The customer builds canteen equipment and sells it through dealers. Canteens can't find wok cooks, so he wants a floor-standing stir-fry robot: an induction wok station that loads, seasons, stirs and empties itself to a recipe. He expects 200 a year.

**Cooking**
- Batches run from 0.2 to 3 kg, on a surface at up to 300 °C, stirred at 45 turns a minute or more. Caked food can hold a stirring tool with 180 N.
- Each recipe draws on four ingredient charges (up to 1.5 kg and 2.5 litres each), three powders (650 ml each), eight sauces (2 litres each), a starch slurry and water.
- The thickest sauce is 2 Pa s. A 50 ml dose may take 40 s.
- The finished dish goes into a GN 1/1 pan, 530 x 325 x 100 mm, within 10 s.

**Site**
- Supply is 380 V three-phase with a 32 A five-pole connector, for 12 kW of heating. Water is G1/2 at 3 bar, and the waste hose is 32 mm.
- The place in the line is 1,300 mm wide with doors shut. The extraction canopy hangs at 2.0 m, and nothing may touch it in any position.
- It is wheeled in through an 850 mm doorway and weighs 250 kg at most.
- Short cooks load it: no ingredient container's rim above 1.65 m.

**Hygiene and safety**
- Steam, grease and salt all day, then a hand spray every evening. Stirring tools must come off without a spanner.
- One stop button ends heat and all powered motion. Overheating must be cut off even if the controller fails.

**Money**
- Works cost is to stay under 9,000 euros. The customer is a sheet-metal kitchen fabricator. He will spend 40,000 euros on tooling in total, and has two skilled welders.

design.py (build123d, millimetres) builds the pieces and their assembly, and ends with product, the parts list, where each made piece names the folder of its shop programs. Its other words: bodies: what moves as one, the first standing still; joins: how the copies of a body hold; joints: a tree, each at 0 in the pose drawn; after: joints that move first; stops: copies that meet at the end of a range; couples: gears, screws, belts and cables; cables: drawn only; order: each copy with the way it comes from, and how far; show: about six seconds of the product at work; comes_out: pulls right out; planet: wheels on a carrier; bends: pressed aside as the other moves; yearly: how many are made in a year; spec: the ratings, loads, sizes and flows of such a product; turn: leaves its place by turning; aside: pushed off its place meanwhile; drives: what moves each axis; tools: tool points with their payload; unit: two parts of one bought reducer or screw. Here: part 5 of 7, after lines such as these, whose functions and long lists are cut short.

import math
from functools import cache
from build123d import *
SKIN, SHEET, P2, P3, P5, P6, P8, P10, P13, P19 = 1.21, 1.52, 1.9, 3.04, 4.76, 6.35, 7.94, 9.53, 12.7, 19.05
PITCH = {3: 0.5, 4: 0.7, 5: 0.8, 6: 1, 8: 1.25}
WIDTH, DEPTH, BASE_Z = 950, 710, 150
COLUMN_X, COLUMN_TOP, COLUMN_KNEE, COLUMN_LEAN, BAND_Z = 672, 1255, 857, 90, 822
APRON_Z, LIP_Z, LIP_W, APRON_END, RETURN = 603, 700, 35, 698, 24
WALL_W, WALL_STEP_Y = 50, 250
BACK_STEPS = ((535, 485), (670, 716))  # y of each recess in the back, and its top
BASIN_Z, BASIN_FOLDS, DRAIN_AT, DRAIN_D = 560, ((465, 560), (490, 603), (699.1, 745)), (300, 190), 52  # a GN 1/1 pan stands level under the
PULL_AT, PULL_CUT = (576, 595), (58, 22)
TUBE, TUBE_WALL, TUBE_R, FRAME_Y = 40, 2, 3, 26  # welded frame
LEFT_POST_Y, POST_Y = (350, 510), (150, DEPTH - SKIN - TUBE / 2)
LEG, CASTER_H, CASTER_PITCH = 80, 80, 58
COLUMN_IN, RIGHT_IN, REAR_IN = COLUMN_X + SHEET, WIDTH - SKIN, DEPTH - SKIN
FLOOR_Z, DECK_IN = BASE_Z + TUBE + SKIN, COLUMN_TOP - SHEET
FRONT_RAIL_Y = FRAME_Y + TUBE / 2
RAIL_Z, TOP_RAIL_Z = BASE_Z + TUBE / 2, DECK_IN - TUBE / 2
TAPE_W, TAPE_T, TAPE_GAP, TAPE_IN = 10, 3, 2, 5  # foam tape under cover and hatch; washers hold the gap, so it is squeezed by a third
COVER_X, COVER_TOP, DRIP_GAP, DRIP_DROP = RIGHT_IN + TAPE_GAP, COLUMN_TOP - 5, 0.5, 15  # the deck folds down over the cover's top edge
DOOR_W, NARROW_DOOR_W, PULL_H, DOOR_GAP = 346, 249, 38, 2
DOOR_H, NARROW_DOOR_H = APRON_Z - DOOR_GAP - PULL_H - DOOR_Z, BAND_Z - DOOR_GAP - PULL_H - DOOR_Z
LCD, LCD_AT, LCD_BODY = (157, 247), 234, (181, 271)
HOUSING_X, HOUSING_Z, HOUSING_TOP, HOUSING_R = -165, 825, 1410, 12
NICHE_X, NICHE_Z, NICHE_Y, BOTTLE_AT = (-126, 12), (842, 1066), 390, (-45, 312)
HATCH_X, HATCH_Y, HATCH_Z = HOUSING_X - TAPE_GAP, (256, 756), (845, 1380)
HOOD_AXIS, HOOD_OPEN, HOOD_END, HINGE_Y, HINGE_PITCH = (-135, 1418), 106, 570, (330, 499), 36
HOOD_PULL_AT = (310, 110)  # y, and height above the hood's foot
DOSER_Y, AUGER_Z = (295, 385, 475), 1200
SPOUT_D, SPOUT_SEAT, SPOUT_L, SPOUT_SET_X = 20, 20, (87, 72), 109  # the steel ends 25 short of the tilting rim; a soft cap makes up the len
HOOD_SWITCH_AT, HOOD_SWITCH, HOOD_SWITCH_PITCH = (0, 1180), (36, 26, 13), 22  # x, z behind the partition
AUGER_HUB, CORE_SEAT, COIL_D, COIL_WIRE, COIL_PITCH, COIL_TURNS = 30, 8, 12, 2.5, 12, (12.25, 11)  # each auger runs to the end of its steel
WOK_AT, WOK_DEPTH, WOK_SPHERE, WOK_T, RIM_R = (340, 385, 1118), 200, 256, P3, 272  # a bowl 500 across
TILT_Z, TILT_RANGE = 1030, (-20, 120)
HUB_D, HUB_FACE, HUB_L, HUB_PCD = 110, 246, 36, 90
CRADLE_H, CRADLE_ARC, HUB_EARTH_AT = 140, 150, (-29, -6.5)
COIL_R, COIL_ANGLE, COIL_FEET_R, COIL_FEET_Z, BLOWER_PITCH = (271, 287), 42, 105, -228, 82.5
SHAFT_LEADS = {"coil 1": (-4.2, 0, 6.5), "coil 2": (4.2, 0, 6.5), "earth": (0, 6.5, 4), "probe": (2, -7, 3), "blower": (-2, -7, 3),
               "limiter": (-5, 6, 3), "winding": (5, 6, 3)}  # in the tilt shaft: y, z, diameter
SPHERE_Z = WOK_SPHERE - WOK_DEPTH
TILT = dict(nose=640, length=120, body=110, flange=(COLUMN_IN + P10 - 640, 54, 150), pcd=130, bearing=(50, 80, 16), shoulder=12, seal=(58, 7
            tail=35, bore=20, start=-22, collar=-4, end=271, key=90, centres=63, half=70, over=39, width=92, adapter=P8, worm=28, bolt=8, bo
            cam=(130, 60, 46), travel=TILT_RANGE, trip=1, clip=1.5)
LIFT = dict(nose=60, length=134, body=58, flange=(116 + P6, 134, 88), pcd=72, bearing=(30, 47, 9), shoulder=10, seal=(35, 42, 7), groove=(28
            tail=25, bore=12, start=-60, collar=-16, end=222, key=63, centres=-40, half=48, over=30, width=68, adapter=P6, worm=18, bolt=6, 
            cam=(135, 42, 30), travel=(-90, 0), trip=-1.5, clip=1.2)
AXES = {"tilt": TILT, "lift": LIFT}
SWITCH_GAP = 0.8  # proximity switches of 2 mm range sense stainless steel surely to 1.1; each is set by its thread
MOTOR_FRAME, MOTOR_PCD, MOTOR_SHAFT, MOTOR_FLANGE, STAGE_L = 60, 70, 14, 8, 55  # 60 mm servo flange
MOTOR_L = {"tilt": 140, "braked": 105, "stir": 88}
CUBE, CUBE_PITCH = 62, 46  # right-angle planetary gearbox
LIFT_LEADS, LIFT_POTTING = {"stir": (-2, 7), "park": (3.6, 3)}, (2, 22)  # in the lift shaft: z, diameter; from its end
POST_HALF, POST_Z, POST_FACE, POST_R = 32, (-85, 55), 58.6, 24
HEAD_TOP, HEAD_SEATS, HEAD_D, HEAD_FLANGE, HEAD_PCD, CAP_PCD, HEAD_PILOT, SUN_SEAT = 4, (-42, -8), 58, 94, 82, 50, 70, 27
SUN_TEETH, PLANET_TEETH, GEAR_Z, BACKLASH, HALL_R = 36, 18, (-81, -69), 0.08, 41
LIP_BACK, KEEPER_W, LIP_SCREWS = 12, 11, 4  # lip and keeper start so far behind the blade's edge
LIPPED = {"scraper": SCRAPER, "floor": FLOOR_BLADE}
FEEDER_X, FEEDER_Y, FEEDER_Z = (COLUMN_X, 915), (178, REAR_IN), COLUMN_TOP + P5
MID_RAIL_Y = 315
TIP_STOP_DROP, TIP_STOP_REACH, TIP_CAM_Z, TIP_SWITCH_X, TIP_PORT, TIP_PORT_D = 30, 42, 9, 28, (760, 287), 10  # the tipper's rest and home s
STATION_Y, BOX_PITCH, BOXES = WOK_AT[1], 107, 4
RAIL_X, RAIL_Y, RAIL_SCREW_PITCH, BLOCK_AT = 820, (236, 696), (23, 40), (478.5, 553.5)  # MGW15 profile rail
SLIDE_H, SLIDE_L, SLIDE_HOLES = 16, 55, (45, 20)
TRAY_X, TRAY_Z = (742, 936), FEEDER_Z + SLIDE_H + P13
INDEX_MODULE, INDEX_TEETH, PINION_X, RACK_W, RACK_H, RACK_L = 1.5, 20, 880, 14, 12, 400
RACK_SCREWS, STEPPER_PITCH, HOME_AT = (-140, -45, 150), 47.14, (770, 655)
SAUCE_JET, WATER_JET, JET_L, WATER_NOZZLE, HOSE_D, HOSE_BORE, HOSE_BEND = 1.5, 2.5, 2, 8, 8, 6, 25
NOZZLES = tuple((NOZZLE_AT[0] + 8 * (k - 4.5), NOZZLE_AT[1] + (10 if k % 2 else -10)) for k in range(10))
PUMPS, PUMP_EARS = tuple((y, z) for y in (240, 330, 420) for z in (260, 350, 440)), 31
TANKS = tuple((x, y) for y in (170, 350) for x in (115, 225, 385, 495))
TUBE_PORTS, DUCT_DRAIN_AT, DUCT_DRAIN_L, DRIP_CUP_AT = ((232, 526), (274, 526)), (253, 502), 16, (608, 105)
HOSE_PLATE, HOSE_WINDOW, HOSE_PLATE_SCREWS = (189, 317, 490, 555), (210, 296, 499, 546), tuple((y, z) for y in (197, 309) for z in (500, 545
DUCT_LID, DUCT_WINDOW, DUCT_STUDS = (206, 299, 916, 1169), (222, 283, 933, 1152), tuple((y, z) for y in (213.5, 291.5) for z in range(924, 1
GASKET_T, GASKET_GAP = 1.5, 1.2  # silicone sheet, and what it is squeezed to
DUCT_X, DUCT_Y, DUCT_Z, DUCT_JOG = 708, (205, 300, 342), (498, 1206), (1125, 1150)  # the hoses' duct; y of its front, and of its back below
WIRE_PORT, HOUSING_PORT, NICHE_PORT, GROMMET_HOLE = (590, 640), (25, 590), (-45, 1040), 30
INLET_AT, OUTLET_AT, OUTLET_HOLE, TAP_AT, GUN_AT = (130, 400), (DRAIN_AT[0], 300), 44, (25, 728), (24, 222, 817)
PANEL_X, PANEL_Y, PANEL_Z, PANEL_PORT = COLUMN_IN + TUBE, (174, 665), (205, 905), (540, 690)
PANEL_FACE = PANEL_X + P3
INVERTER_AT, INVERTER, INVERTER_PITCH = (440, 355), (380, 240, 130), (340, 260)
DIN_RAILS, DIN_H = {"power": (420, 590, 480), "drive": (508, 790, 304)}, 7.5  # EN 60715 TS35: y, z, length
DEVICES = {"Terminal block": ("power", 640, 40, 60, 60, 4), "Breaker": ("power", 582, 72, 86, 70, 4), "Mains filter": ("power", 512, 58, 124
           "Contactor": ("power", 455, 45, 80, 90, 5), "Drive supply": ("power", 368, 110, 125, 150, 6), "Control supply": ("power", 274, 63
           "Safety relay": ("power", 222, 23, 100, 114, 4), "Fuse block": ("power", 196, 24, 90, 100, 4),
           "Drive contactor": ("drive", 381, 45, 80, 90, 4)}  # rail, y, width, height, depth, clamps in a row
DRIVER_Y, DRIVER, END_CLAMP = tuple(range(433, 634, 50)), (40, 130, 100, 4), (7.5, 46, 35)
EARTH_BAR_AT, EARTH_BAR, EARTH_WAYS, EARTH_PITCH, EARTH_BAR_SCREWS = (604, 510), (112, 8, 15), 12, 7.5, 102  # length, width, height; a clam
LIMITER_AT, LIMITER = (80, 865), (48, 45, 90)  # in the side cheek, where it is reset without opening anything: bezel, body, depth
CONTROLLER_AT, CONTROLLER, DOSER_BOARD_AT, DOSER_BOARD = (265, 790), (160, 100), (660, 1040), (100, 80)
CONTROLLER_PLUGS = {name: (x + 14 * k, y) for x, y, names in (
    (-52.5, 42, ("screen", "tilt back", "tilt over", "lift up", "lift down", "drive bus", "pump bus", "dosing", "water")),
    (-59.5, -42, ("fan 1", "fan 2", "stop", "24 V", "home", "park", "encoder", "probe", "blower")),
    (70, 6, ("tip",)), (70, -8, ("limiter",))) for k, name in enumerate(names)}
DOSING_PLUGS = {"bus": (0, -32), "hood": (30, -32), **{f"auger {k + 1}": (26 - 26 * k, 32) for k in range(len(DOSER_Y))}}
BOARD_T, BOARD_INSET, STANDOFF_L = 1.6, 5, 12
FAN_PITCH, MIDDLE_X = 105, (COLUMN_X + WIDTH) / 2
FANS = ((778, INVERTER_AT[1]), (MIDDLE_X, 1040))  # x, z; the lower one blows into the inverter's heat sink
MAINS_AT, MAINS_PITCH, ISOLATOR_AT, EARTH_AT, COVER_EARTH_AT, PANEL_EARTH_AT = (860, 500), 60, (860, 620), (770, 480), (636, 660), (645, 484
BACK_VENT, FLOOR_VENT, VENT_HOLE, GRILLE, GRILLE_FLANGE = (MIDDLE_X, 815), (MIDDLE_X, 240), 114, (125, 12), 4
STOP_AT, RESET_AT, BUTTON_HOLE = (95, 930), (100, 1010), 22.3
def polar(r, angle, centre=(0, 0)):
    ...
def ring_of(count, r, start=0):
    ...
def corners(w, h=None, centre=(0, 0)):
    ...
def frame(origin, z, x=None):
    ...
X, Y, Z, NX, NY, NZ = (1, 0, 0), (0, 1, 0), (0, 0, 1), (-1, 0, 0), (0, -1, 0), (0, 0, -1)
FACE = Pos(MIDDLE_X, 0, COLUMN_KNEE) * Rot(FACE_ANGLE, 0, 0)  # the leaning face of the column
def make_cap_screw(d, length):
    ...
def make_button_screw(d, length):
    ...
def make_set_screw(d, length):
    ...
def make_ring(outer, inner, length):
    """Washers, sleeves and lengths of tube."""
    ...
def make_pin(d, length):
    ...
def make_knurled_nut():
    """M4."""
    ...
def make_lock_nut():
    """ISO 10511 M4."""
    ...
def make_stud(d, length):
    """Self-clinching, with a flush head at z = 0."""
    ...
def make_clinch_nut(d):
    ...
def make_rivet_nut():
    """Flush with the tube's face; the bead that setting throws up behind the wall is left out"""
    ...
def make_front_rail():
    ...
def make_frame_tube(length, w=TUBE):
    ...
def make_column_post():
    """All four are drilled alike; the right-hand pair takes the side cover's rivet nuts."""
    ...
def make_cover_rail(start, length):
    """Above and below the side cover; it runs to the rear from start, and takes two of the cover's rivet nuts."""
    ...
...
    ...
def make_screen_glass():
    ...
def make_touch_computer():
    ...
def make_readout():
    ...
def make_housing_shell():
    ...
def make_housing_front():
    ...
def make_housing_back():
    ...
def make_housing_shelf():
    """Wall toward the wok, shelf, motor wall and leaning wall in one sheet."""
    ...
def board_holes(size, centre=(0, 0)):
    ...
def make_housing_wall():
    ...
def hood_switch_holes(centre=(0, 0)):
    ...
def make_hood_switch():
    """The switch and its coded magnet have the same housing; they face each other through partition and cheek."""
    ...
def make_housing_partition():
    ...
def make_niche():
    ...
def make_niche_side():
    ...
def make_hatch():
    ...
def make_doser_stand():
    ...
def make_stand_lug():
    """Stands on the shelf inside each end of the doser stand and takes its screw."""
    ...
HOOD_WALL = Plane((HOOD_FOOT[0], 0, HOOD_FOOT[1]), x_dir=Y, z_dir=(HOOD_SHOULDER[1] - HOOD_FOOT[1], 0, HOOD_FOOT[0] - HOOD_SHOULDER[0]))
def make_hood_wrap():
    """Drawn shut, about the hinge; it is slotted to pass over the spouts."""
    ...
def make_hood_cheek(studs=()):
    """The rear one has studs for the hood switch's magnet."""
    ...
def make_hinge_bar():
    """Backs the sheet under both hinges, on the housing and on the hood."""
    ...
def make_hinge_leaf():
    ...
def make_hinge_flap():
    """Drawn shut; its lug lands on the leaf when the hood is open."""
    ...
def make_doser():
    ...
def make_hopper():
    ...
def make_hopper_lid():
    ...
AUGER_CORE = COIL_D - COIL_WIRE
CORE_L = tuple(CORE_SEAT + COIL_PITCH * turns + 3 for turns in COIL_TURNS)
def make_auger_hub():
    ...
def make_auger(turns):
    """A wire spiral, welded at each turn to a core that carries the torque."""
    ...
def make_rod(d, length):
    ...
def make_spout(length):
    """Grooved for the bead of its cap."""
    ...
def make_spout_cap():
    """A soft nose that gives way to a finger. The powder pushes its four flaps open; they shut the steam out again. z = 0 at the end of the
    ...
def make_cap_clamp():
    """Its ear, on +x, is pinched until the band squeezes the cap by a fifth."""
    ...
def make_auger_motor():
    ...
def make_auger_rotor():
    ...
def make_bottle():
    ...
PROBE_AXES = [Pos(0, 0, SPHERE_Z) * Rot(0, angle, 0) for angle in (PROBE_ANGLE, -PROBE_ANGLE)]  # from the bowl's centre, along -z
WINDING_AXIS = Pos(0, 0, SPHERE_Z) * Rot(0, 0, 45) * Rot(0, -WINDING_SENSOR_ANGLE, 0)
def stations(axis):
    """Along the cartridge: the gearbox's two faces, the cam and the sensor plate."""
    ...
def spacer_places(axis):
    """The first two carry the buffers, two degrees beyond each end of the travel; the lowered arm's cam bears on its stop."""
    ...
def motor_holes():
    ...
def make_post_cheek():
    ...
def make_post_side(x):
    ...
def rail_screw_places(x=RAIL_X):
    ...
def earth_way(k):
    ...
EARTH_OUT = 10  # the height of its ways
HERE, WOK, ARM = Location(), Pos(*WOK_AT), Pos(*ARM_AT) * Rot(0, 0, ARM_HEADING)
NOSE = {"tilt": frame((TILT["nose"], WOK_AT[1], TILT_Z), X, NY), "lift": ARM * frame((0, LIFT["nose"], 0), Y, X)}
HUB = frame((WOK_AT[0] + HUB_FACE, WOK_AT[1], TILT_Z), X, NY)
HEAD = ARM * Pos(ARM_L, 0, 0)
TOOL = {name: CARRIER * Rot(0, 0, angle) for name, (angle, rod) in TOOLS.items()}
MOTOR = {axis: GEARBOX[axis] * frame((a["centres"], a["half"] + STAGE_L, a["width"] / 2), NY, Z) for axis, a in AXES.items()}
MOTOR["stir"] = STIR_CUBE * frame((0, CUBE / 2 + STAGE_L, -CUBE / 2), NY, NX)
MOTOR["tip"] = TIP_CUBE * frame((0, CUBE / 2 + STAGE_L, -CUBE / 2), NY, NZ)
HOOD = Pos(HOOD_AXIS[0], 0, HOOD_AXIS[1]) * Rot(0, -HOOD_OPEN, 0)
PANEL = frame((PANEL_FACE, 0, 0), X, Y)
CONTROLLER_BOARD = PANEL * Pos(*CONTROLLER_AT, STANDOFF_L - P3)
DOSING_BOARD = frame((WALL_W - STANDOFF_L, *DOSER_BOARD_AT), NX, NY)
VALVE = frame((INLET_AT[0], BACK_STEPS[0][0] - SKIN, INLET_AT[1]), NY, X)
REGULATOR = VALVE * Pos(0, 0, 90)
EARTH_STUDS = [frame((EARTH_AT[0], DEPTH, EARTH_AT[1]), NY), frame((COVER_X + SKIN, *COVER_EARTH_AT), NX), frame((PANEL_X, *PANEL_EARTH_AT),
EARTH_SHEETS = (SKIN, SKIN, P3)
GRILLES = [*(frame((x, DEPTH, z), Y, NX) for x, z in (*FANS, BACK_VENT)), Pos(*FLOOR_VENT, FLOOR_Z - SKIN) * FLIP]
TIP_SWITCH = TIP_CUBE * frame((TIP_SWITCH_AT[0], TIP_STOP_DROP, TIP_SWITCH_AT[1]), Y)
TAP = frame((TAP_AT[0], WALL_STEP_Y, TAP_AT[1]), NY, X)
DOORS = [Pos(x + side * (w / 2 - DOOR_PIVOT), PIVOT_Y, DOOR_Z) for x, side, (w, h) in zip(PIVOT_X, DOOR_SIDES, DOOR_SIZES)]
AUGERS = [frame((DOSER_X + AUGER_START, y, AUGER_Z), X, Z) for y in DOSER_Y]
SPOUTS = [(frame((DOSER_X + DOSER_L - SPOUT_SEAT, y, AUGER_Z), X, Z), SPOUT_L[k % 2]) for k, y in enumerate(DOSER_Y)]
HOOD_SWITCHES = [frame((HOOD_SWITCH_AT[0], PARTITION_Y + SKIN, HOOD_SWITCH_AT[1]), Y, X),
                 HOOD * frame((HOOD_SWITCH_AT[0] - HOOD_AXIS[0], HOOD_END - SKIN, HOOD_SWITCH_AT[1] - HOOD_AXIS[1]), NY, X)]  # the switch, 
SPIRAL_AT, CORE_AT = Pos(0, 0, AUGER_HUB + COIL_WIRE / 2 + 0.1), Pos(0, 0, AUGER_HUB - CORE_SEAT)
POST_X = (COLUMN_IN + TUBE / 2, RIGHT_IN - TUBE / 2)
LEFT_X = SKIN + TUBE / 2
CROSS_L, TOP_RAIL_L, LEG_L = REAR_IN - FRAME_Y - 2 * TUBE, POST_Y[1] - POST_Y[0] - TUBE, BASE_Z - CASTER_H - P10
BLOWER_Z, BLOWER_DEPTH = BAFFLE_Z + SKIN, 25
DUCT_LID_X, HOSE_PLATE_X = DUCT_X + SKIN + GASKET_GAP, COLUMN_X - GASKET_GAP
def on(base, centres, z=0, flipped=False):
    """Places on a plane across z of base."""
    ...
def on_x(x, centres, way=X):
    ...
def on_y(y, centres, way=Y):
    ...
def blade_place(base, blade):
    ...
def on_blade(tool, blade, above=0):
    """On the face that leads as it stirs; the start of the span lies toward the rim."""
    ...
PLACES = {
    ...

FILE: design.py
    "Controller screw": on(CONTROLLER_BOARD, board_holes(CONTROLLER), BOARD_T),
    "Fan": [frame((x, REAR_IN, z), NY, X) for x, z in FANS],
    "Grille": GRILLES,
    "Fan screw": [at for grille in GRILLES[:2] for at in on(grille, corners(FAN_PITCH), GRILLE_FLANGE)],
    "Grille screw": [at for grille in GRILLES[2:] for at in on(grille, corners(FAN_PITCH), GRILLE_FLANGE)],
    "Back vent nut": on(GRILLES[2], corners(FAN_PITCH), -SKIN, True),
    "Floor vent nut": on(GRILLES[3], corners(FAN_PITCH), -SKIN, True),
    "Mains inlet screw": on_y(REAR_IN, corners(MAINS_PITCH, centre=MAINS_AT), NY),
    "Earth stud": EARTH_STUDS,
    "Earth washer": [at * Pos(0, 0, t) for at, t in zip(EARTH_STUDS, EARTH_SHEETS)],
    "Earth nut": [at * Pos(0, 0, t + 0.7) for at, t in zip(EARTH_STUDS, EARTH_SHEETS)],
    "Wall grommet": [*on_x(HOSE_PLATE_X, TUBE_PORTS, NX), *on_x(COLUMN_IN, [WIRE_PORT], NX)],
    "Housing grommet": [Pos(*HOUSING_PORT, HOUSING_Z), frame((NICHE_PORT[0], NICHE_Y + SKIN, NICHE_PORT[1]), NY)],
    "Plate grommet": [PANEL * Pos(*PANEL_PORT, -P3), NOSE["lift"] * Pos(0, 0, stations("lift")["plate"])],
}


def placed(name, piece):
    return [at * piece for at in PLACES[name]]


# ---- Words for the product's description

AUGER_NUMBERS, PUMP_NUMBERS = range(1, len(DOSER_Y) + 1), range(1, len(PUMPS) + 1)
DOOR_NAMES = ("left door", "right door", "narrow door")
AUGER_PARTS = [("Auger-1", "Auger core-1", "Long spout-1"), ("Short auger-1", "Short core-1", "Short spout-1"), ("Auger-2", "Auger core-2", "Long spout-2")]


def made(folder, material="stainless steel 304", finish="stainless steel", **more):
    return {"folder": folder, "material": material, "finish": finish, **more}


def bought(name, finish=None, **more):
    return {"bought": name, **({"finish": finish} if finish else {}), **more}


def thread(male, d, pitch, start, end, at=(0, 0)):
    return {"male": male, "d": d, "pitch": pitch, "from": [*at, start], "to": [*at, end]}


def tapped(d, centres, face, depth):
    return [thread(False, d, PITCH[d], face, face + depth, at) for at in centres]


def flange_threads(start, x, z):
    return [{"male": False, "d": 5, "pitch": PITCH[5], "from": [x + u, start + STAGE_L, z + v], "to": [x + u, start + STAGE_L - 12, z + v]} for u, v in motor_holes()]


def worm_threads(axis):
    a = AXES[axis]
    return [*flange_threads(a["half"], a["centres"], a["width"] / 2), *tapped(6, spacer_places(axis), a["width"], -12)]


def cube_threads():
    return [*flange_threads(CUBE / 2, 0, -CUBE / 2), *tapped(5, corners(CUBE_PITCH), 0, -12), *tapped(5, corners(CUBE_PITCH), -CUBE, 12)]


def coil_threads():
    bosses = [{"male": False, "d": 12, "pitch": 1, "from": point(axis, z=-COIL_R[1] - 2), "to": point(axis, z=-COIL_R[0] - 1)} for axis in PROBE_AXES]
    return [*tapped(6, ring_of(4, COIL_FEET_R, 45), COIL_FEET_Z, 16), *bosses]


def every(*names):
    """All copies of these pieces; a name with a number stands for itself."""
    return [copy for name in names for copy in ([name] if name.rpartition("-")[2].isdigit() else [f"{name}-{k + 1}" for k in range(len(PLACES.get(name, [0])))])]


def point(base, x=0, y=0, z=0):
    return [round(v, 4) for v in (base * Pos(x, y, z)).position]


def way(base, direction=Z):
    return [round(v, 6) for v in (base * Pos(*direction)).position - base.position]


def joined(how, first, *others):
    """Each copy of first with each of the others; pieces with as many copies as first pair off."""
    ones = every(first)
    return [[a, b, how] for other in others for a, b in (zip(ones, every(other)) if len(ones) == len(every(other)) else ((a, b) for a in ones for b in every(other)))]


def put(names, direction=Z, travel=60, **more):
    copies = every(*([names] if isinstance(names, str) else names)) if not str(names).startswith("@") else [names]
    return {"put": copies, **(more or {"from": list(direction), "travel": travel})}


def driven(name, travel=30, numbers=None, then=()):
    """Screws, nuts and pins go in along their own axes: one step for each direction. then: the rest of the way out."""
    steps = {}
    for k, at in enumerate(PLACES[name], 1):
        if not numbers or k in numbers:
            steps.setdefault(tuple(way(at)), []).append(f"{name}-{k}")
    return [fed(copies, direction, travel, then) for direction, copies in steps.items()]


def fed(names, direction, travel, then=()):
    return put(names, path=[along(direction, travel), *then]) if then else put(names, direction, travel)


def group(name, *steps):
    return {"group": name, "steps": list(steps)}


def hinge(name, parent, body, base, direction=Z, **more):
    return {"name": name, "type": "hinge", "on": parent, "moves": body, "at": point(base), "axis": way(base, direction), **more}


def along(direction, distance):
    return [v * distance for v in direction]


OUT = {axis: way(NOSE[axis]) for axis in AXES}
BACK = {axis: way(NOSE[axis], NZ) for axis in AXES}
UNDER_BLOCKS = {k: any(abs(y - at) < SLIDE_L / 2 + 4 for at in BLOCK_AT) for k, (x, y) in enumerate(rail_screw_places(), 1)}
FROM_BELOW = ([0, 0, -45], [250, 0, 0])  # under the top rail, through the open side of the column


def cartridge_steps(axis):
    name = axis.capitalize()
    rings = lambda k: [f"{name} bearing outer-{k}", f"{name} bearing inner-{k}"]
    return group(f"{axis} cartridge", put(f"{name} cartridge"), put(f"{name} seal", BACK[axis], 15), put(rings(1), OUT[axis], 140), put(f"{name} spacer", OUT[axis], 140), put(rings(2), OUT[axis], 30))


def gearmotor_steps(axis, gearbox):
    name = axis.capitalize()
    return group(f"{axis} gearmotor", put(gearbox), put([f"{name} motor", f"{name} rotor"], way(MOTOR[axis], NZ), 40), *driven(f"{name} motor screw"))


def worm_drive_steps(axis):
    name, out, then = axis.capitalize(), OUT[axis], FROM_BELOW if axis == "lift" else ()
    return [fed(f"{name} circlip", out, AXES[axis]["end"] - AXES[axis]["length"] + 5, then), put(f"{name} key", path=[[0, 0, 6], along(out, 110), *then]),
            gearmotor_steps(axis, [f"{name} gearbox", f"{name} worm wheel", f"{name} worm"]),
            fed(f"@{axis} gearmotor", out, AXES[axis]["end"] - stations(axis)["front"] + 2, then and ([15, 15, 0], *then)),
            *driven(f"{name} gearbox bolt", AXES[axis]["width"] + 15, then=then), fed(f"{name} cam", out, 45, then), fed(f"{name} end clip", out, 40, then),
            fed([f"{name} pillar", *(["Down stop"] if axis == "lift" else [])], out, 25, then), fed(f"{name} buffer", out, 25, then), fed(f"{name} sensor plate", out, 30, then), *driven(f"{name} pillar screw", 35, then=then),
            *driven(f"{name} limit switch", 20, then=then), *driven(f"{name} switch nut", 25, then=then)]


def door_steps(k, door, pull):
    return [group(f"door {k}", put(door), put(pull), *driven("Pull screw", 10, (2 * k - 1, 2 * k)), put(f"Upper pivot-{k}", Z, 10), put(f"Upper washer-{k}", Z, 10)),
            put(f"@door {k}", path=[[0, 0, -8], [0, -80, 0]]),
            group(f"hinge {k}", put(f"Hinge plate-{k}"), put(f"Lower pivot-{k}", Z, 12), put(f"Pivot washer-{k}", Z, 10)), put(f"@hinge {k}", NZ, 20)]


def tool_steps(k, tool):
    name, at, blade = tool.capitalize(), on_blade(tool, LIPPED[tool]), blade_place(TOOL[tool], LIPPED[tool])
    return [group(f"{tool} tool", put(f"{name} stem"), put(f"{name} blade", way(blade, X), 20), put(f"{name} lip", way(at), 15), put(f"{name} keeper", way(at), 30),
                  *driven("Lip screw", 10, range(k * LIP_SCREWS + 1, (k + 1) * LIP_SCREWS + 1))), put(f"@{tool} tool", NZ, 30)]


# ---- Cables and tubes


def cable(d, finish, *steps, bend=None):
    """A step is a point, (axis, value) to go on along that axis, or the name of the body that carries what follows. Bends have a radius of four diameters, if bend gives none."""
    body, spots = "frame", []
    for step in steps:
        if isinstance(step, str):
            body = step
        else:
            last = spots[-1][1] if spots else None
            spots.append((body, last + Vector(step[0]) * (step[1] - last.dot(Vector(step[0]))) if len(step) == 2 else Vector(*step)))
    legs = [b - a for (_, a), (_, b) in zip(spots, spots[1:])]
    through = [(*spots[0], legs[0])]
    for (body, at), before, after in zip(spots[1:], legs, legs[1:]):
        reach = (bend or 4 * d) * math.tan(math.radians(before.get_angle(after)) / 2)
        through += [(body, at - before.normalized() * reach, before), (body, at + after.normalized() * reach, after)] if reach > 0.1 else [(body, at, after)]
    through.append((*spots[-1], legs[-1]))
    return {"d": d, "finish": finish, "through": [[body, [round(v, 2) for v in at], [round(v, 4) for v in heading.normalized()]] for body, at, heading in through]}


TOP, BOTTOM, SHEATH, SIGNAL, SAFE, EARTH, TUBING = 1, -1, "black rubber", "grey plastic", "yellow plastic", "green plastic", "clear"
PHASES, PAIR = ("brown plastic", "black plastic", "grey plastic", "blue plastic"), ("red plastic", "blue plastic")
FRONT_LANE, BACK_LANE, TUBE_LANE, MOTOR_LANE = RIGHT_IN - 30, COLUMN_IN + 14, DUCT_X - 5, 900  # x, x, x and z


def mounting(device):
    """Rail, y, width and height; a number stands for one of the motor drivers."""
    return ("drive", DRIVER_Y[device], *DRIVER[:2]) if isinstance(device, int) else DEVICES[device][:4]


def terminal(device, side, across=0, out=30):
    """On the top or bottom of a device."""
    rail, y, w, h = mounting(device)
    return PANEL_FACE + out, y + across, DIN_RAILS[rail][1] + side * h / 2


def earth_clamp(k, side):
    """On the top or bottom of the earth bar."""
    return PANEL_FACE + EARTH_OUT, EARTH_BAR_AT[0] + earth_way(k), EARTH_BAR_AT[1] + side * EARTH_BAR[1] / 2


def to_earth_bar(k, side, z):
    x, y, end = earth_clamp(k, side)
    return (Y, y), (Z, z), (X, x), (Z, end)


def to_limiter(k):
    y, z = LIMITER_AT
    return (X, WIDTH - LIMITER[2] - 25), (Z, z + 12 - 6 * k), (Y, y - 12 + 6 * k), (X, WIDTH - LIMITER[2])


def links(a, b, side, colours, out=20, d=4):
    """Single cores from one device to another on the same rail."""
    ends = [[terminal(device, side, 8 * k - 4 * (len(colours) - 1), out + 5 * k) for device in (a, b)] for k in range(len(colours))]
    clear = DIN_RAILS[mounting(a)[0]][1] + side * 85
    return [cable(d, colour, start, (Z, clear), (Y, end[1]), end) for colour, (start, end) in zip(colours, ends)]


def to_controller(plug, lane=FRONT_LANE):
    x, y, z = point(CONTROLLER_BOARD, *CONTROLLER_PLUGS[plug], BOARD_T)
    return (X, lane), (Y, y), (Z, z), (X, x)


def from_controller(plug, out):
    return point(CONTROLLER_BOARD, *CONTROLLER_PLUGS[plug], BOARD_T), (X, PANEL_FACE + out)


def dosing_plug(plug):
    return point(DOSING_BOARD, *DOSING_PLUGS[plug], BOARD_T)


def to_driver(k, out):
    x, y, z = terminal(k, TOP, out=out)
    return (x, y, MOTOR_LANE + 8 * k), (Z, z)


def motor_lead(axis, kind, run):
    return [point(MOTOR[axis], MOTOR_FRAME / 2 + 5, 0, 8 - MOTOR_L[kind] - far) for far in (0, run)]


def through_panel(plug, out, dy, dz):
    y, z = PANEL_PORT[0] + dy, PANEL_PORT[1] + dz
    return *from_controller(plug, out), (Z, z), (Y, y), (X, BACK_LANE + dz / 2)


def in_tilt_shaft(lead):
    (dy, dz, d), nose = SHAFT_LEADS[lead], TILT["nose"]
    return (WOK_AT[0] + HUB_FACE - 14 - dz, WOK_AT[1] + dy, TILT_Z + dz), (X, nose), "frame", (X, nose + TILT["end"] - 20)


def in_lift_shaft(lead, run):
    dz = LIFT_LEADS[lead][0]
    return point(ARM, 0, -33 - dz, dz), point(ARM, 0, LIFT["nose"], dz), "frame", point(ARM, 0, LIFT["nose"] + LIFT["end"] + run, dz)


def hose(*steps, finish=TUBING):
    return cable(HOSE_D, finish, *steps, bend=HOSE_BEND)


def hose_port(k):
    """Five hoses share a grommet."""
    return polar(7, (162, 234, 90, 306, 18)[k % 5], TUBE_PORTS[k // 5])


def to_nozzle(k):
    """Up the duct, aslant past its jog and into the fitting; the upper hose of each pair runs in front."""
    nozzle, knee = k + 1 - 2 * (k % 2), DUCT_JOG[0] + 3
    y, z = NOZZLES[nozzle]
    turn, row, foot = TUBE_LANE - 0.9 * (hose_port(k)[1] - hose_port(1)[1]), y - 0.8 * (z - knee), TUBE_PORTS[0][1]
    return (X, turn), (turn, row, foot + 120), (TUBE_LANE, row, foot + 220), (Z, knee), (TUBE_LANE, y, z), point(PLACES["Hose fitting"][nozzle], z=3)


def pump_port(k, side):
    return point(PLACES["Pump"][k], 12 * side, 28, 40)


def delivery(k):
    lane = COLUMN_X - 70 - 9 * (3, 0, 3, 0, 0, 1, 0, 2, 0)[k]
    return hose(pump_port(k, -1), (X, lane), (lane, *hose_port(k)), *to_nozzle(k))


def suction(k):
    x, y = TANKS[(3, 0, 1, 7, 2, 4, 6, 5)[k]]
    row, cap = k % 3, y - 40
    rise = [(X, COLUMN_X - 110 + 10 * row), (Z, 428 + 22 * row + 9 * (k // 3))] if row < 2 else [(X, COLUMN_X - 110)]
    height = rise[-1][1] if row < 2 else pump_port(k, 1)[2]
    return hose(pump_port(k, 1), *rise, (x, cap, height), (Z, FLOOR_Z + 4))


def pump_link(a, b):
    ends = [Vector(COLUMN_X + 28, *PUMPS[k]) for k in (a, b)]
    gap = (ends[1] - ends[0]).normalized() * 21
    return cable(6, SHEATH, tuple(ends[0] + gap), tuple(ends[1] - gap))


def limit_switch(axis, k):
    return [point(PLACES[f"{axis.capitalize()} limit switch"][k], z=z) for z in (36, 50 + 6 * k)]


ISOLATOR_Y, INVERTER_TOP, PUMP_CHAIN = REAR_IN - 40, INVERTER_AT[1] + INVERTER[1] / 2, (8, 7, 6, 3, 4, 5, 2, 1, 0)
COIL_END, PROBE_END = polar(COIL_R[1], -55, (WOK_AT[0], WOK_AT[2] + SPHERE_Z)), WOK_SPHERE + WOK_T - COIL_R[1] - 26
POWER = [
    *[cable(4, colour, (MAINS_AT[0] + 12 - 8 * k, DEPTH - 30, MAINS_AT[1]), (Y, DEVICES["Terminal block"][1] + 8 * k - 12), (X, PANEL_FACE + 34), terminal("Terminal block", BOTTOM, 8 * k - 12, 34))
      for k, colour in enumerate(PHASES)],
    cable(4, EARTH, (MAINS_AT[0], DEPTH - 30, MAINS_AT[1] - 15), (Y, earth_clamp(10, BOTTOM)[1]), (X, PANEL_FACE + EARTH_OUT), earth_clamp(10, BOTTOM)),
    cable(4, EARTH, earth_clamp(9, BOTTOM), (Z, EARTH_AT[1]), (X, EARTH_AT[0]), (Y, DEPTH - 16)),
    cable(4, EARTH, earth_clamp(11, BOTTOM), (Z, PANEL_EARTH_AT[1] + 3)),
    cable(4, EARTH, point(EARTH_STUDS[1], z=16), (X, RIGHT_IN - 60), *to_earth_bar(5, TOP, 539)),
    cable(4, EARTH, "wok", point(HUB, HUB_EARTH_AT[0] + 4.25, HUB_EARTH_AT[1], -3), (Y, WOK_AT[1]), *in_tilt_shaft("earth")[1:], (X, RIGHT_IN - 16), *to_earth_bar(7, TOP, 536)),
    *[cable(4, EARTH, earth_clamp(k + 1, BOTTOM), (Z, 489 - 4.5 * k), (Y, DEVICES[device][1]), terminal(device, BOTTOM, 0, EARTH_OUT))
      for k, device in enumerate(("Mains filter", "Drive supply", "Control supply"))],
    cable(4, EARTH, earth_clamp(0, TOP), (Z, 532), (X, PANEL_FACE + 80), (Z, INVERTER_TOP + 14)),
    *[cable(4, colour, terminal("Terminal block", TOP, 8 * k - 12, 20 + 5 * k), (Z, 672 + 5 * k), (ISOLATOR_AT[0] + 8 * k - 12, ISOLATOR_Y, 672 + 5 * k), (Z, ISOLATOR_AT[1] + 27)) for k, colour in enumerate(PHASES)],
    *[cable(4, colour, (ISOLATOR_AT[0] + 8 * k - 12, ISOLATOR_Y, ISOLATOR_AT[1] - 27), (Z, 528 - 5 * k), (Y, DEVICES["Breaker"][1] + 12 - 8 * k), (X, PANEL_FACE + 44), (Z, terminal("Breaker", BOTTOM)[2]))
      for k, colour in enumerate(PHASES)],
    *links("Breaker", "Mains filter", TOP, PHASES), *links("Mains filter", "Contactor", BOTTOM, PHASES[:3]),
    *[cable(4, colour, terminal("Contactor", TOP, 8 * k - 8, 64), (Z, 655), (X, PANEL_FACE + 102), (Z, INVERTER_TOP + 14)) for k, colour in enumerate(PHASES[:3])],
    *links("Mains filter", "Drive supply", BOTTOM, PHASES[::3], 58), *links("Mains filter", "Control supply", BOTTOM, PHASES[::3], 48),
    *[cable(4, colour, terminal("Drive supply", TOP, DEVICES["Drive contactor"][1] - DEVICES["Drive supply"][1] + 8 * k - 4, 66), terminal("Drive contactor", BOTTOM, 8 * k - 4, 66)) for k, colour in enumerate(PAIR)],
    *links("Drive contactor", 0, TOP, PAIR),
    *[core for k in range(4) for core in links(k, k + 1, BOTTOM, (*PAIR, SIGNAL, SAFE), 22 + 30 * (k % 2))],
    *links("Control supply", "Fuse block", TOP, PAIR, 20, 3), *links("Fuse block", "Safety relay", BOTTOM, 3 * PAIR[:1], 20, 2.5), *links("Fuse block", "Safety relay", BOTTOM, PAIR[1:], 56, 2.5),
    cable(4, SAFE, terminal("Safety relay", TOP, 0, 70), (Z, 684), *to_limiter(2)),
    cable(2.5, PAIR[0], terminal("Contactor", TOP, 18, 30), (Z, 696), (Y, 198), *to_limiter(3)), *links("Contactor", "Safety relay", BOTTOM, PAIR[1:], 68, 2.5),
    cable(4, SAFE, terminal("Safety relay", TOP, 0, 24), (Z, 708), (Y, DEVICES["Drive contactor"][1] - 16), terminal("Drive contactor", BOTTOM, -16, 24)),
    *[cable(6.5, "orange rubber", "wok", (COIL_END[0], WOK_AT[1] + SHAFT_LEADS[lead][0], COIL_END[1]), (Z, 900), (X, WOK_AT[0] + HUB_FACE - 14), *in_tilt_shaft(lead),
            (X, RIGHT_IN - 12), (Z, INVERTER_TOP + 7), (X, PANEL_FACE + 110)) for lead in ("coil 1", "coil 2")],
]
MOTORS = [
    cable(9, "orange rubber", point(MOTOR["tilt"], MOTOR_FRAME / 2 + 10, 0, 19 - MOTOR_L["tilt"]), (X, RIGHT_IN - 55), (Z, MOTOR_LANE), (Y, DRIVER_Y[0]), *to_driver(0, 74)),
    cable(7, "orange rubber", *motor_lead("lift", "braked", 40), *to_driver(1, 74)),
    cable(7, "orange rubber", (PINION_X, STATION_Y + 28.5, COLUMN_TOP - 82), (Y, DRIVER_Y[2]), (Z, MOTOR_LANE + 16), *to_driver(2, 74)),
    cable(7, "orange rubber", *motor_lead("tip", "braked", 30), (Z, MOTOR_LANE + 24), *to_driver(3, 42)),
    cable(7, "orange rubber", "arm", *motor_lead("stir", "stir", 20), *in_lift_shaft("stir", 42), (Z, 1130), (RIGHT_IN - 90, 480, 1130), (Y, DRIVER_Y[4]), (Z, MOTOR_LANE + 32), *to_driver(4, 60)),
    *[cable(4, SHEATH, dosing_plug(f"auger {k + 1}"), (X, HOUSING_X + 29 - 6 * k), (Y, y), (Z, AUGER_Z - 21)) for k, y in enumerate(DOSER_Y)],
    cable(5, SHEATH, terminal("Safety relay", TOP, 0, 86), (Z, PANEL_PORT[1] - 8), (Y, PANEL_PORT[0] - 2), (X, BACK_LANE), (Z, PUMPS[-1][1] + 6), (Y, PUMPS[-1][0] + 21)),
    cable(4, SIGNAL, *through_panel("pump bus", 46, -8, -2), (Z, PUMPS[-1][1] + 14), (Y, PUMPS[-1][0] + 21)),
    *[pump_link(a, b) for a, b in zip(PUMP_CHAIN, PUMP_CHAIN[1:])],
]
SIGNALS = [
    *[cable(5, SHEATH, terminal(device, TOP, 0, out), (Z, 665), (PANEL_FACE + out, to_controller(plug)[1][1], 710), *to_controller(plug)[2:])
      for device, plug, out in (("Fuse block", "24 V", 66), ("Safety relay", "stop", 52))],
    *[cable(4, SAFE, (RIGHT_IN - 42, *at), (X, RIGHT_IN - 70 - 8 * k), (Y, DEVICES["Safety relay"][1] + 10 * k - 5), (Z, 670), (X, PANEL_FACE + 92), (Z, terminal("Safety relay", TOP)[2]))
      for k, at in enumerate((STOP_AT, RESET_AT))],
    *links("Contactor", "Safety relay", BOTTOM, [SAFE], 42, 3),
    cable(4, SAFE, terminal("Safety relay", TOP, 0, 38), (Z, 702), (Y, DRIVER_Y[0] - 15), terminal(0, BOTTOM, -15, 38)),
    cable(3, SAFE, (PANEL_FACE + 80, INVERTER_AT[0] - 35, INVERTER_TOP + 14), (Z, 512), (Y, 204), *to_limiter(4)),
    cable(3, SHEATH, *from_controller("limiter", 30), (Z, 716), (Y, 192), *to_limiter(1)),
    cable(3, "green plastic", "wok", *(point(PLACES["Temperature probe"][1], z=z) for z in (PROBE_END, PROBE_END - 18)), point(WOK, 180, -14, -246), point(WOK, 226, -14, -208), *in_tilt_shaft("limiter"),
          (X, RIGHT_IN - 22), (Y, 186), *to_limiter(0)),
    cable(3, SIGNAL, "wok", *(point(WOK * WINDING_AXIS, z=-COIL_R[1] - far) for far in (4, 26)), point(WOK, 176, 40, -232), point(WOK, 226, 14, -208), *in_tilt_shaft("winding"),
          (X, RIGHT_IN - 22), (Y, 420), (Z, 516), (X, PANEL_FACE + 100), (Z, INVERTER_TOP + 14)),
    cable(4, SAFE, point(HOOD_SWITCHES[0], 0, HOOD_SWITCH[1] / 2, HOOD_SWITCH[2] / 2), (Z, dosing_plug("hood")[2] + 8), (HOOD_SWITCH_AT[0], *dosing_plug("hood")[1:]), dosing_plug("hood")),
    cable(3, SIGNAL, point(TIP_SWITCH, z=SWITCH_GAP + 36), point(TIP_SWITCH, z=SWITCH_GAP + 58), (*TIP_PORT, FEEDER_Z + 15), (Z, 1200), (PANEL_FACE + 30, 303, 1150), (Z, MOTOR_LANE),
          *to_controller("tip")[1:]),
    cable(6, SHEATH, point(FACE, 0, LCD_AT - 50, -32), point(FACE, 0, LCD_AT - 50, -70), *to_controller("screen", MIDDLE_X)[1:]),
    cable(4, SIGNAL, *from_controller("drive bus", 40), (Z, terminal(0, TOP)[2] + 22), (Y, DRIVER_Y[0]), terminal(0, TOP, 0, 40)),
    cable(4, SIGNAL, terminal(4, BOTTOM, 12, 76), (Z, 700), (X, PANEL_FACE + 112), (Y, 575), (Z, 540), (PANEL_FACE + 100, 575, 510), (Z, INVERTER_TOP + 14)),
    cable(6, SHEATH, *through_panel("dosing", 54, -3, 6), (BACK_LANE, WIRE_PORT[0] - 4, WIRE_PORT[1]), (X, HOUSING_PORT[0]), (Z, 900), (-10, HOUSING_PORT[1], 950), (Z, dosing_plug("bus")[2]),
          (Y, dosing_plug("bus")[1]), dosing_plug("bus")),
    cable(4, SHEATH, *through_panel("water", 62, 6, 5), (BACK_LANE, WIRE_PORT[0] + 4, WIRE_PORT[1] - 5), (X, INLET_AT[0]), point(VALVE, 0, 100, 66), point(VALVE, 0, 48, 66)),
    *[cable(3, SIGNAL, limit_switch("tilt", k)[0], *to_controller(f"tilt {end}", FRONT_LANE + 4 + 20 * k)) for k, end in enumerate(("back", "over"))],
    *[cable(3, SIGNAL, *limit_switch("lift", k), (Z, 1112 + 6 * k), *to_controller(f"lift {end}", FRONT_LANE - 8 + 4 * k)) for k, end in enumerate(("up", "down"))],
    cable(4, SIGNAL, point(NOSE["tilt"], *polar(35, 135), stations("tilt")["plate"] + P3 + 8), (Z, 945), *to_controller("encoder")[1:]),
    cable(3, SIGNAL, (*HOME_AT, TRAY_Z - SWITCH_GAP - 46), (Z, 1195), (Y, 600), *to_controller("home", FRONT_LANE + 11)),
    cable(3, SIGNAL, "arm", point(HEAD, -HALL_R - 2, -5, HEAD_TOP + P3 + 2.5), point(HEAD, -HALL_R - 2, -35, 9.5), point(ARM, 45, -35, 9.5), *in_lift_shaft("park", 52), (Z, 1125), *to_controller("park", FRONT_LANE - 12)),
    cable(3, SIGNAL, "wok", *(point(PLACES["Temperature probe"][0], z=z) for z in (PROBE_END, PROBE_END - 30)), (X, 510), (WOK_AT[0] + HUB_FACE - 7, WOK_AT[1] + 2, 900), *in_tilt_shaft("probe"), (X, RIGHT_IN - 19), (Z, 930),
          *to_controller("probe")[1:]),
    cable(3, SHEATH, "wok", point(WOK, 46, -20, BLOWER_Z + 13), (X, 490), (WOK_AT[0] + HUB_FACE - 7, WOK_AT[1] - 2, 905), *in_tilt_shaft("blower"), (X, RIGHT_IN - 22), (Z, 920), *to_controller("blower")[1:]),
    *[cable(3, SHEATH, (x + 60, REAR_IN - 20, z + 40), (X, MIDDLE_X + 85), (Y, 620), (Z, 710 + 200 * k), *to_controller(f"fan {k + 1}", FRONT_LANE + 14)) for k, (x, z) in enumerate(FANS)],
]
TUBES = [
    *[delivery(k) for k in range(len(PUMPS))], *[suction(k) for k in range(len(TANKS))],
    hose((*BOTTLE_AT, NICHE_Z[0] + 4), (Z, NICHE_PORT[1]), (Y, HOUSING_PORT[1] + 7), (X, HOUSING_PORT[0]), (Z, 590), (X, COLUMN_X - 120), (COLUMN_X - 120, *pump_port(8, 1)[1:]), pump_port(8, 1)),
    hose(point(REGULATOR, z=40), (Y, 375), (Z, hose_port(9)[1]), (X, COLUMN_X - 70), (Y, hose_port(9)[0]), *to_nozzle(9), finish="blue plastic"),
    cable(HOSE_D + 2, TUBING, (HOSE_PLATE_X - DUCT_DRAIN_L, *DUCT_DRAIN_AT), (X, DRIP_CUP_AT[0]), (*DRIP_CUP_AT, DUCT_DRAIN_AT[1] - 15), (Z, FLOOR_Z + 95)),
    cable(8, "blue plastic", point(VALVE, -32, 0, 32), (X, 62), (Z, 480), (Y, 314), (TAP_AT[0], 314, 580), (Z, TAP_AT[1]), (Y, WALL_STEP_Y + 30)),
    cable(36, "grey plastic", (*DRAIN_AT, BASIN_Z - SHEET - 70), (Z, OUTLET_AT[1]), (Y, BACK_STEPS[0][0] + 60)),
    {"d": 9, "finish": "stainless steel", "through": [["frame", at, heading] for at, heading in (
        (point(Pos(*GUN_AT), 0, -142, 46), NY), ((14, 22, 815), NZ), ((-12, 12, 700), NZ), ((-14, 12, 630), NZ), ((-14, 45, 597), Y), ((-14, 78, 630), Z), ((-15, 78, 685), Z), (point(TAP, z=137), Y))]},
]
CABLES = [*POWER, *MOTORS, *SIGNALS, *TUBES]

if __name__ == "__main__":
    assembly = Compound(children=[
        Pos(0, FRONT_RAIL_Y, RAIL_Z) * make_front_rail(),  # Front rail-1
        frame((SKIN, POST_Y[1], RAIL_Z), X, Y) * make_frame_tube(RIGHT_IN - SKIN),  # Rear rail-1
        *placed("Cross rail", make_frame_tube(CROSS_L)),  # Cross rail
        frame((POST_X[1], FRAME_Y + TUBE, RAIL_Z), Y, X) * make_cover_rail(FRAME_Y + TUBE, CROSS_L),  # Cover rail-1

        frame((RIGHT_IN, POST_Y[1], RAIL_Z), X, Y) * make_rail_cap(),  # Rail cap-1
        *placed("Leg", make_frame_tube(LEG_L, LEG)),  # Leg
        *placed("Caster plate", make_caster_plate()),  # Caster plate
        *placed("Column post", make_column_post()),  # Column post
        frame((POST_X[1], POST_Y[0] + TUBE / 2, TOP_RAIL_Z), Y, X) * make_cover_rail(POST_Y[0] + TUBE / 2, TOP_RAIL_L),  # Top rail-1
        Pos(COLUMN_IN, MID_RAIL_Y, TOP_RAIL_Z) * make_deck_rail(COLUMN_IN),  # Middle deck rail-1
        Pos(COLUMN_IN + TUBE, POST_Y[1], TOP_RAIL_Z) * make_deck_rail(COLUMN_IN + TUBE),  # Rear deck rail-1
        Pos(LEFT_X, FRONT_RAIL_Y, FLOOR_Z) * make_frame_tube(LIP_Z - SHEET - FLOOR_Z),  # Front post-1
        *placed("Left post", make_frame_tube(HOUSING_Z - FLOOR_Z)),  # Left post
        *placed("Panel tab", make_panel_tab()),  # Panel tab
        *placed("Rail nut", make_rivet_nut()),  # Rail nut
        *placed("Post nut", make_rivet_nut()),  # Post nut
        *placed("Deck nut", make_rivet_nut()),  # Deck nut
        Pos(COLUMN_IN, 0, 0) * make_bearing_plate(),  # Bearing plate-1
        ARM * make_lift_bracket(),  # Lift bracket-1
        *placed("Caster", make_caster()),  # Caster
        *placed("Caster wheel", make_caster_wheel()),  # Caster wheel
        *placed("Caster bolt", make_cap_screw(8, 16)),  # Caster bolt
        HERE * make_floor(),  # Floor-1
        HERE * make_left_side(),  # Left side-1
        HERE * make_back(),  # Back-1
        HERE * make_splash_wall(),  # Splash wall-1
        HERE * make_basin(),  # Basin-1
        HERE * make_apron(),  # Apron-1
        HERE * make_wall_liner(),  # Wall liner-1
        HERE * make_wall_cap(),  # Wall cap-1
        HERE * make_column_wall(),  # Column wall-1
        HERE * make_duct_cover(),  # Duct cover-1
        HERE * make_duct_front(),  # Duct front-1
        HERE * make_duct_back(),  # Duct back-1
        *placed("Duct stud", make_stud(4, 16)),  # Duct stud
        Pos(DUCT_X + SKIN, 0, 0) * make_gasket(DUCT_LID, DUCT_WINDOW, DUCT_STUDS),  # Duct gasket-1
        Pos(DUCT_LID_X, 0, 0) * make_duct_lid(),  # Duct lid-1
        *placed("Duct nut", make_knurled_nut()),  # Duct nut
        Pos(COLUMN_X - GASKET_T, 0, 0) * make_gasket(HOSE_PLATE, HOSE_WINDOW, HOSE_PLATE_SCREWS),  # Hose gasket-1
        Pos(HOSE_PLATE_X, 0, 0) * make_hose_plate(),  # Hose plate-1
        frame((HOSE_PLATE_X, *DUCT_DRAIN_AT), NX) * make_ring(HOSE_D, HOSE_BORE, DUCT_DRAIN_L),  # Duct drain-1
        *placed("Hose plate nut", make_clinch_nut(4)),  # Hose plate nut
        *placed("Hose plate screw", make_button_screw(4, 8)),  # Hose plate screw
        Pos(*DRIP_CUP_AT, FLOOR_Z) * make_drip_cup(),  # Drip cup-1
        HERE * make_column_front(),  # Column front-1
        HERE * make_stile(),  # Stile-1
        HERE * make_inner_front(),  # Inner front-1
        HERE * make_side_cheek(),  # Side cheek-1
        HERE * make_side_cover(),  # Side cover-1
        HERE * make_column_back(),  # Column back-1
        *placed("Wall nut", make_clinch_nut(3)),  # Wall nut
        Pos(COVER_X - TAPE_T, 0, 0) * make_tape(POST_Y, (RAIL_Z, TOP_RAIL_Z), TAPE_IN),  # Side cover tape-1
        *placed("Side cover washer", make_ring(8, 4.1, TAPE_GAP)),  # Side cover washer
        *placed("Side cover screw", make_button_screw(4, 12)),  # Side cover screw
        frame((0, *PULL_AT), NX, Y) * make_flush_pull(),  # Flush pull-1
        ARM * make_post_cheek(),  # Post cheek-1
        ARM * make_post_side(POST_HALF - SKIN),  # Post front-1
        ARM * make_post_side(-POST_HALF),  # Post back-1
        FACE * make_screen_glass(),  # Screen glass-1
        FACE * make_touch_computer(),  # Touch computer-1
        FACE * make_readout(),  # Readout-1
        *placed("Door", make_door(DOOR_W, DOOR_H)),  # Door
        DOORS[2] * make_door(NARROW_DOOR_W, NARROW_DOOR_H),  # Narrow door-1
        *placed("Door pull", make_door_pull(DOOR_W)),  # Door pull
        DOORS[2] * Pos(0, 0, NARROW_DOOR_H) * make_door_pull(NARROW_DOOR_W),  # Narrow pull-1
        *placed("Pull screw", make_button_screw(4, 6)),  # Pull screw
        *placed("Upper pivot", make_pin(6, 12)),  # Upper pivot
        *placed("Hinge plate", make_hinge_plate()),  # Hinge plate
        *placed("Lower pivot", make_pin(6, 16)),  # Lower pivot
        *placed("Pivot washer", make_ring(12, 6.4, 1.6)),  # Pivot washer
        *placed("Upper washer", make_ring(12, 6.4, 1.6)),  # Upper washer
        *placed("Hinge plate screw", make_button_screw(4, 16)),  # Hinge plate screw
        *placed("Catch plate", make_catch_plate()),  # Catch plate
        *placed("Door catch", make_catch()),  # Door catch
        *placed("Catch screw", make_button_screw(3, 8)),  # Catch screw
        HERE * make_housing_shell(),  # Housing shell-1
        HERE * make_housing_front(),  # Housing front-1
        HERE * make_housing_back(),  # Housing back-1
        HERE * make_housing_shelf(),  # Housing shelf-1
        HERE * make_housing_wall(),  # Housing wall-1
        HERE * make_housing_partition(),  # Housing partition-1
        HERE * make_niche(),  # Niche-1
        HERE * make_doser_stand(),  # Doser stand-1
        *placed("Stand lug", make_stand_lug()),  # Stand lug
        *placed("Stand screw", make_button_screw(4, 6)),  # Stand screw
        HERE * make_hatch(),  # Hatch-1
        *placed("Niche side", make_niche_side()),  # Niche side
        *placed("Hatch nut", make_clinch_nut(4)),  # Hatch nut
        Pos(HATCH_X, 0, 0) * make_tape(HATCH_Y, HATCH_Z, 0),  # Hatch tape-1
        *placed("Hatch washer", make_ring(8, 4.1, TAPE_GAP)),  # Hatch washer
        *placed("Hatch screw", make_button_screw(4, 10)),  # Hatch screw
        HOOD * make_hood_wrap(),  # Hood wrap-1
        HOOD * Pos(0, WALL_STEP_Y, 0) * make_hood_cheek(),  # Hood cheek-1
        HOOD * Pos(0, HOOD_END - SKIN, 0) * make_hood_cheek(hood_switch_holes(HOOD_SWITCH_AT)),  # Rear hood cheek-1
        HOOD_SWITCHES[0] * make_hood_switch(),  # Hood switch-1
        HOOD_SWITCHES[1] * make_hood_switch(),  # Hood magnet-1
        *placed("Hood switch stud", make_stud(4, 20)),  # Hood switch stud
        *placed("Hood switch nut", make_lock_nut()),  # Hood switch nut
        HOOD * Location(HOOD_WALL) * Pos(*HOOD_PULL_AT) * make_flush_pull(),  # Hood pull-1
        *placed("Hinge leaf", make_hinge_leaf()),  # Hinge leaf
        *placed("Hinge flap", make_hinge_flap()),  # Hinge flap
        *placed("Hinge bar", make_hinge_bar()),  # Hinge bar
        *placed("Leaf screw", make_button_screw(4, 8)),  # Leaf screw
        *placed("Flap screw", make_button_screw(4, 8)),  # Flap screw
        *placed("Auger motor", make_auger_motor()),  # Auger motor
        *placed("Auger motor shaft", make_auger_rotor()),  # Auger motor shaft
        *placed("Auger motor screw", make_button_screw(3, 6)),  # Auger motor screw
        *placed("Auger hub", make_auger_hub()),  # Auger hub
        *placed("Auger", make_auger(COIL_TURNS[0])),  # Auger
        *placed("Auger core", make_rod(AUGER_CORE, CORE_L[0])),  # Auger core
        AUGERS[1] * SPIRAL_AT * make_auger(COIL_TURNS[1]),  # Short auger-1
        AUGERS[1] * CORE_AT * make_rod(AUGER_CORE, CORE_L[1]),  # Short core-1
        *placed("Auger set screw", make_set_screw(4, 4)),  # Auger set screw
        *placed("Doser", make_doser()),  # Doser
        *placed("Long spout", make_spout(SPOUT_L[0])),  # Long spout
        SPOUTS[1][0] * make_spout(SPOUT_L[1]),  # Short spout-1
        *placed("Spout cap", make_spout_cap()),  # Spout cap
        *placed("Cap clamp", make_cap_clamp()),  # Cap clamp
        *placed("Spout set screw", make_set_screw(4, 12)),  # Spout set screw
        *placed("Doser stud", make_stud(4, 16)),  # Doser stud
        *placed("Doser nut", make_knurled_nut()),  # Doser nut
        *placed("Hopper", make_hopper()),  # Hopper
        *placed("Hopper lid", make_hopper_lid()),  # Hopper lid
        Pos(*BOTTLE_AT, NICHE_Z[0]) * make_bottle(),  # Starch bottle-1
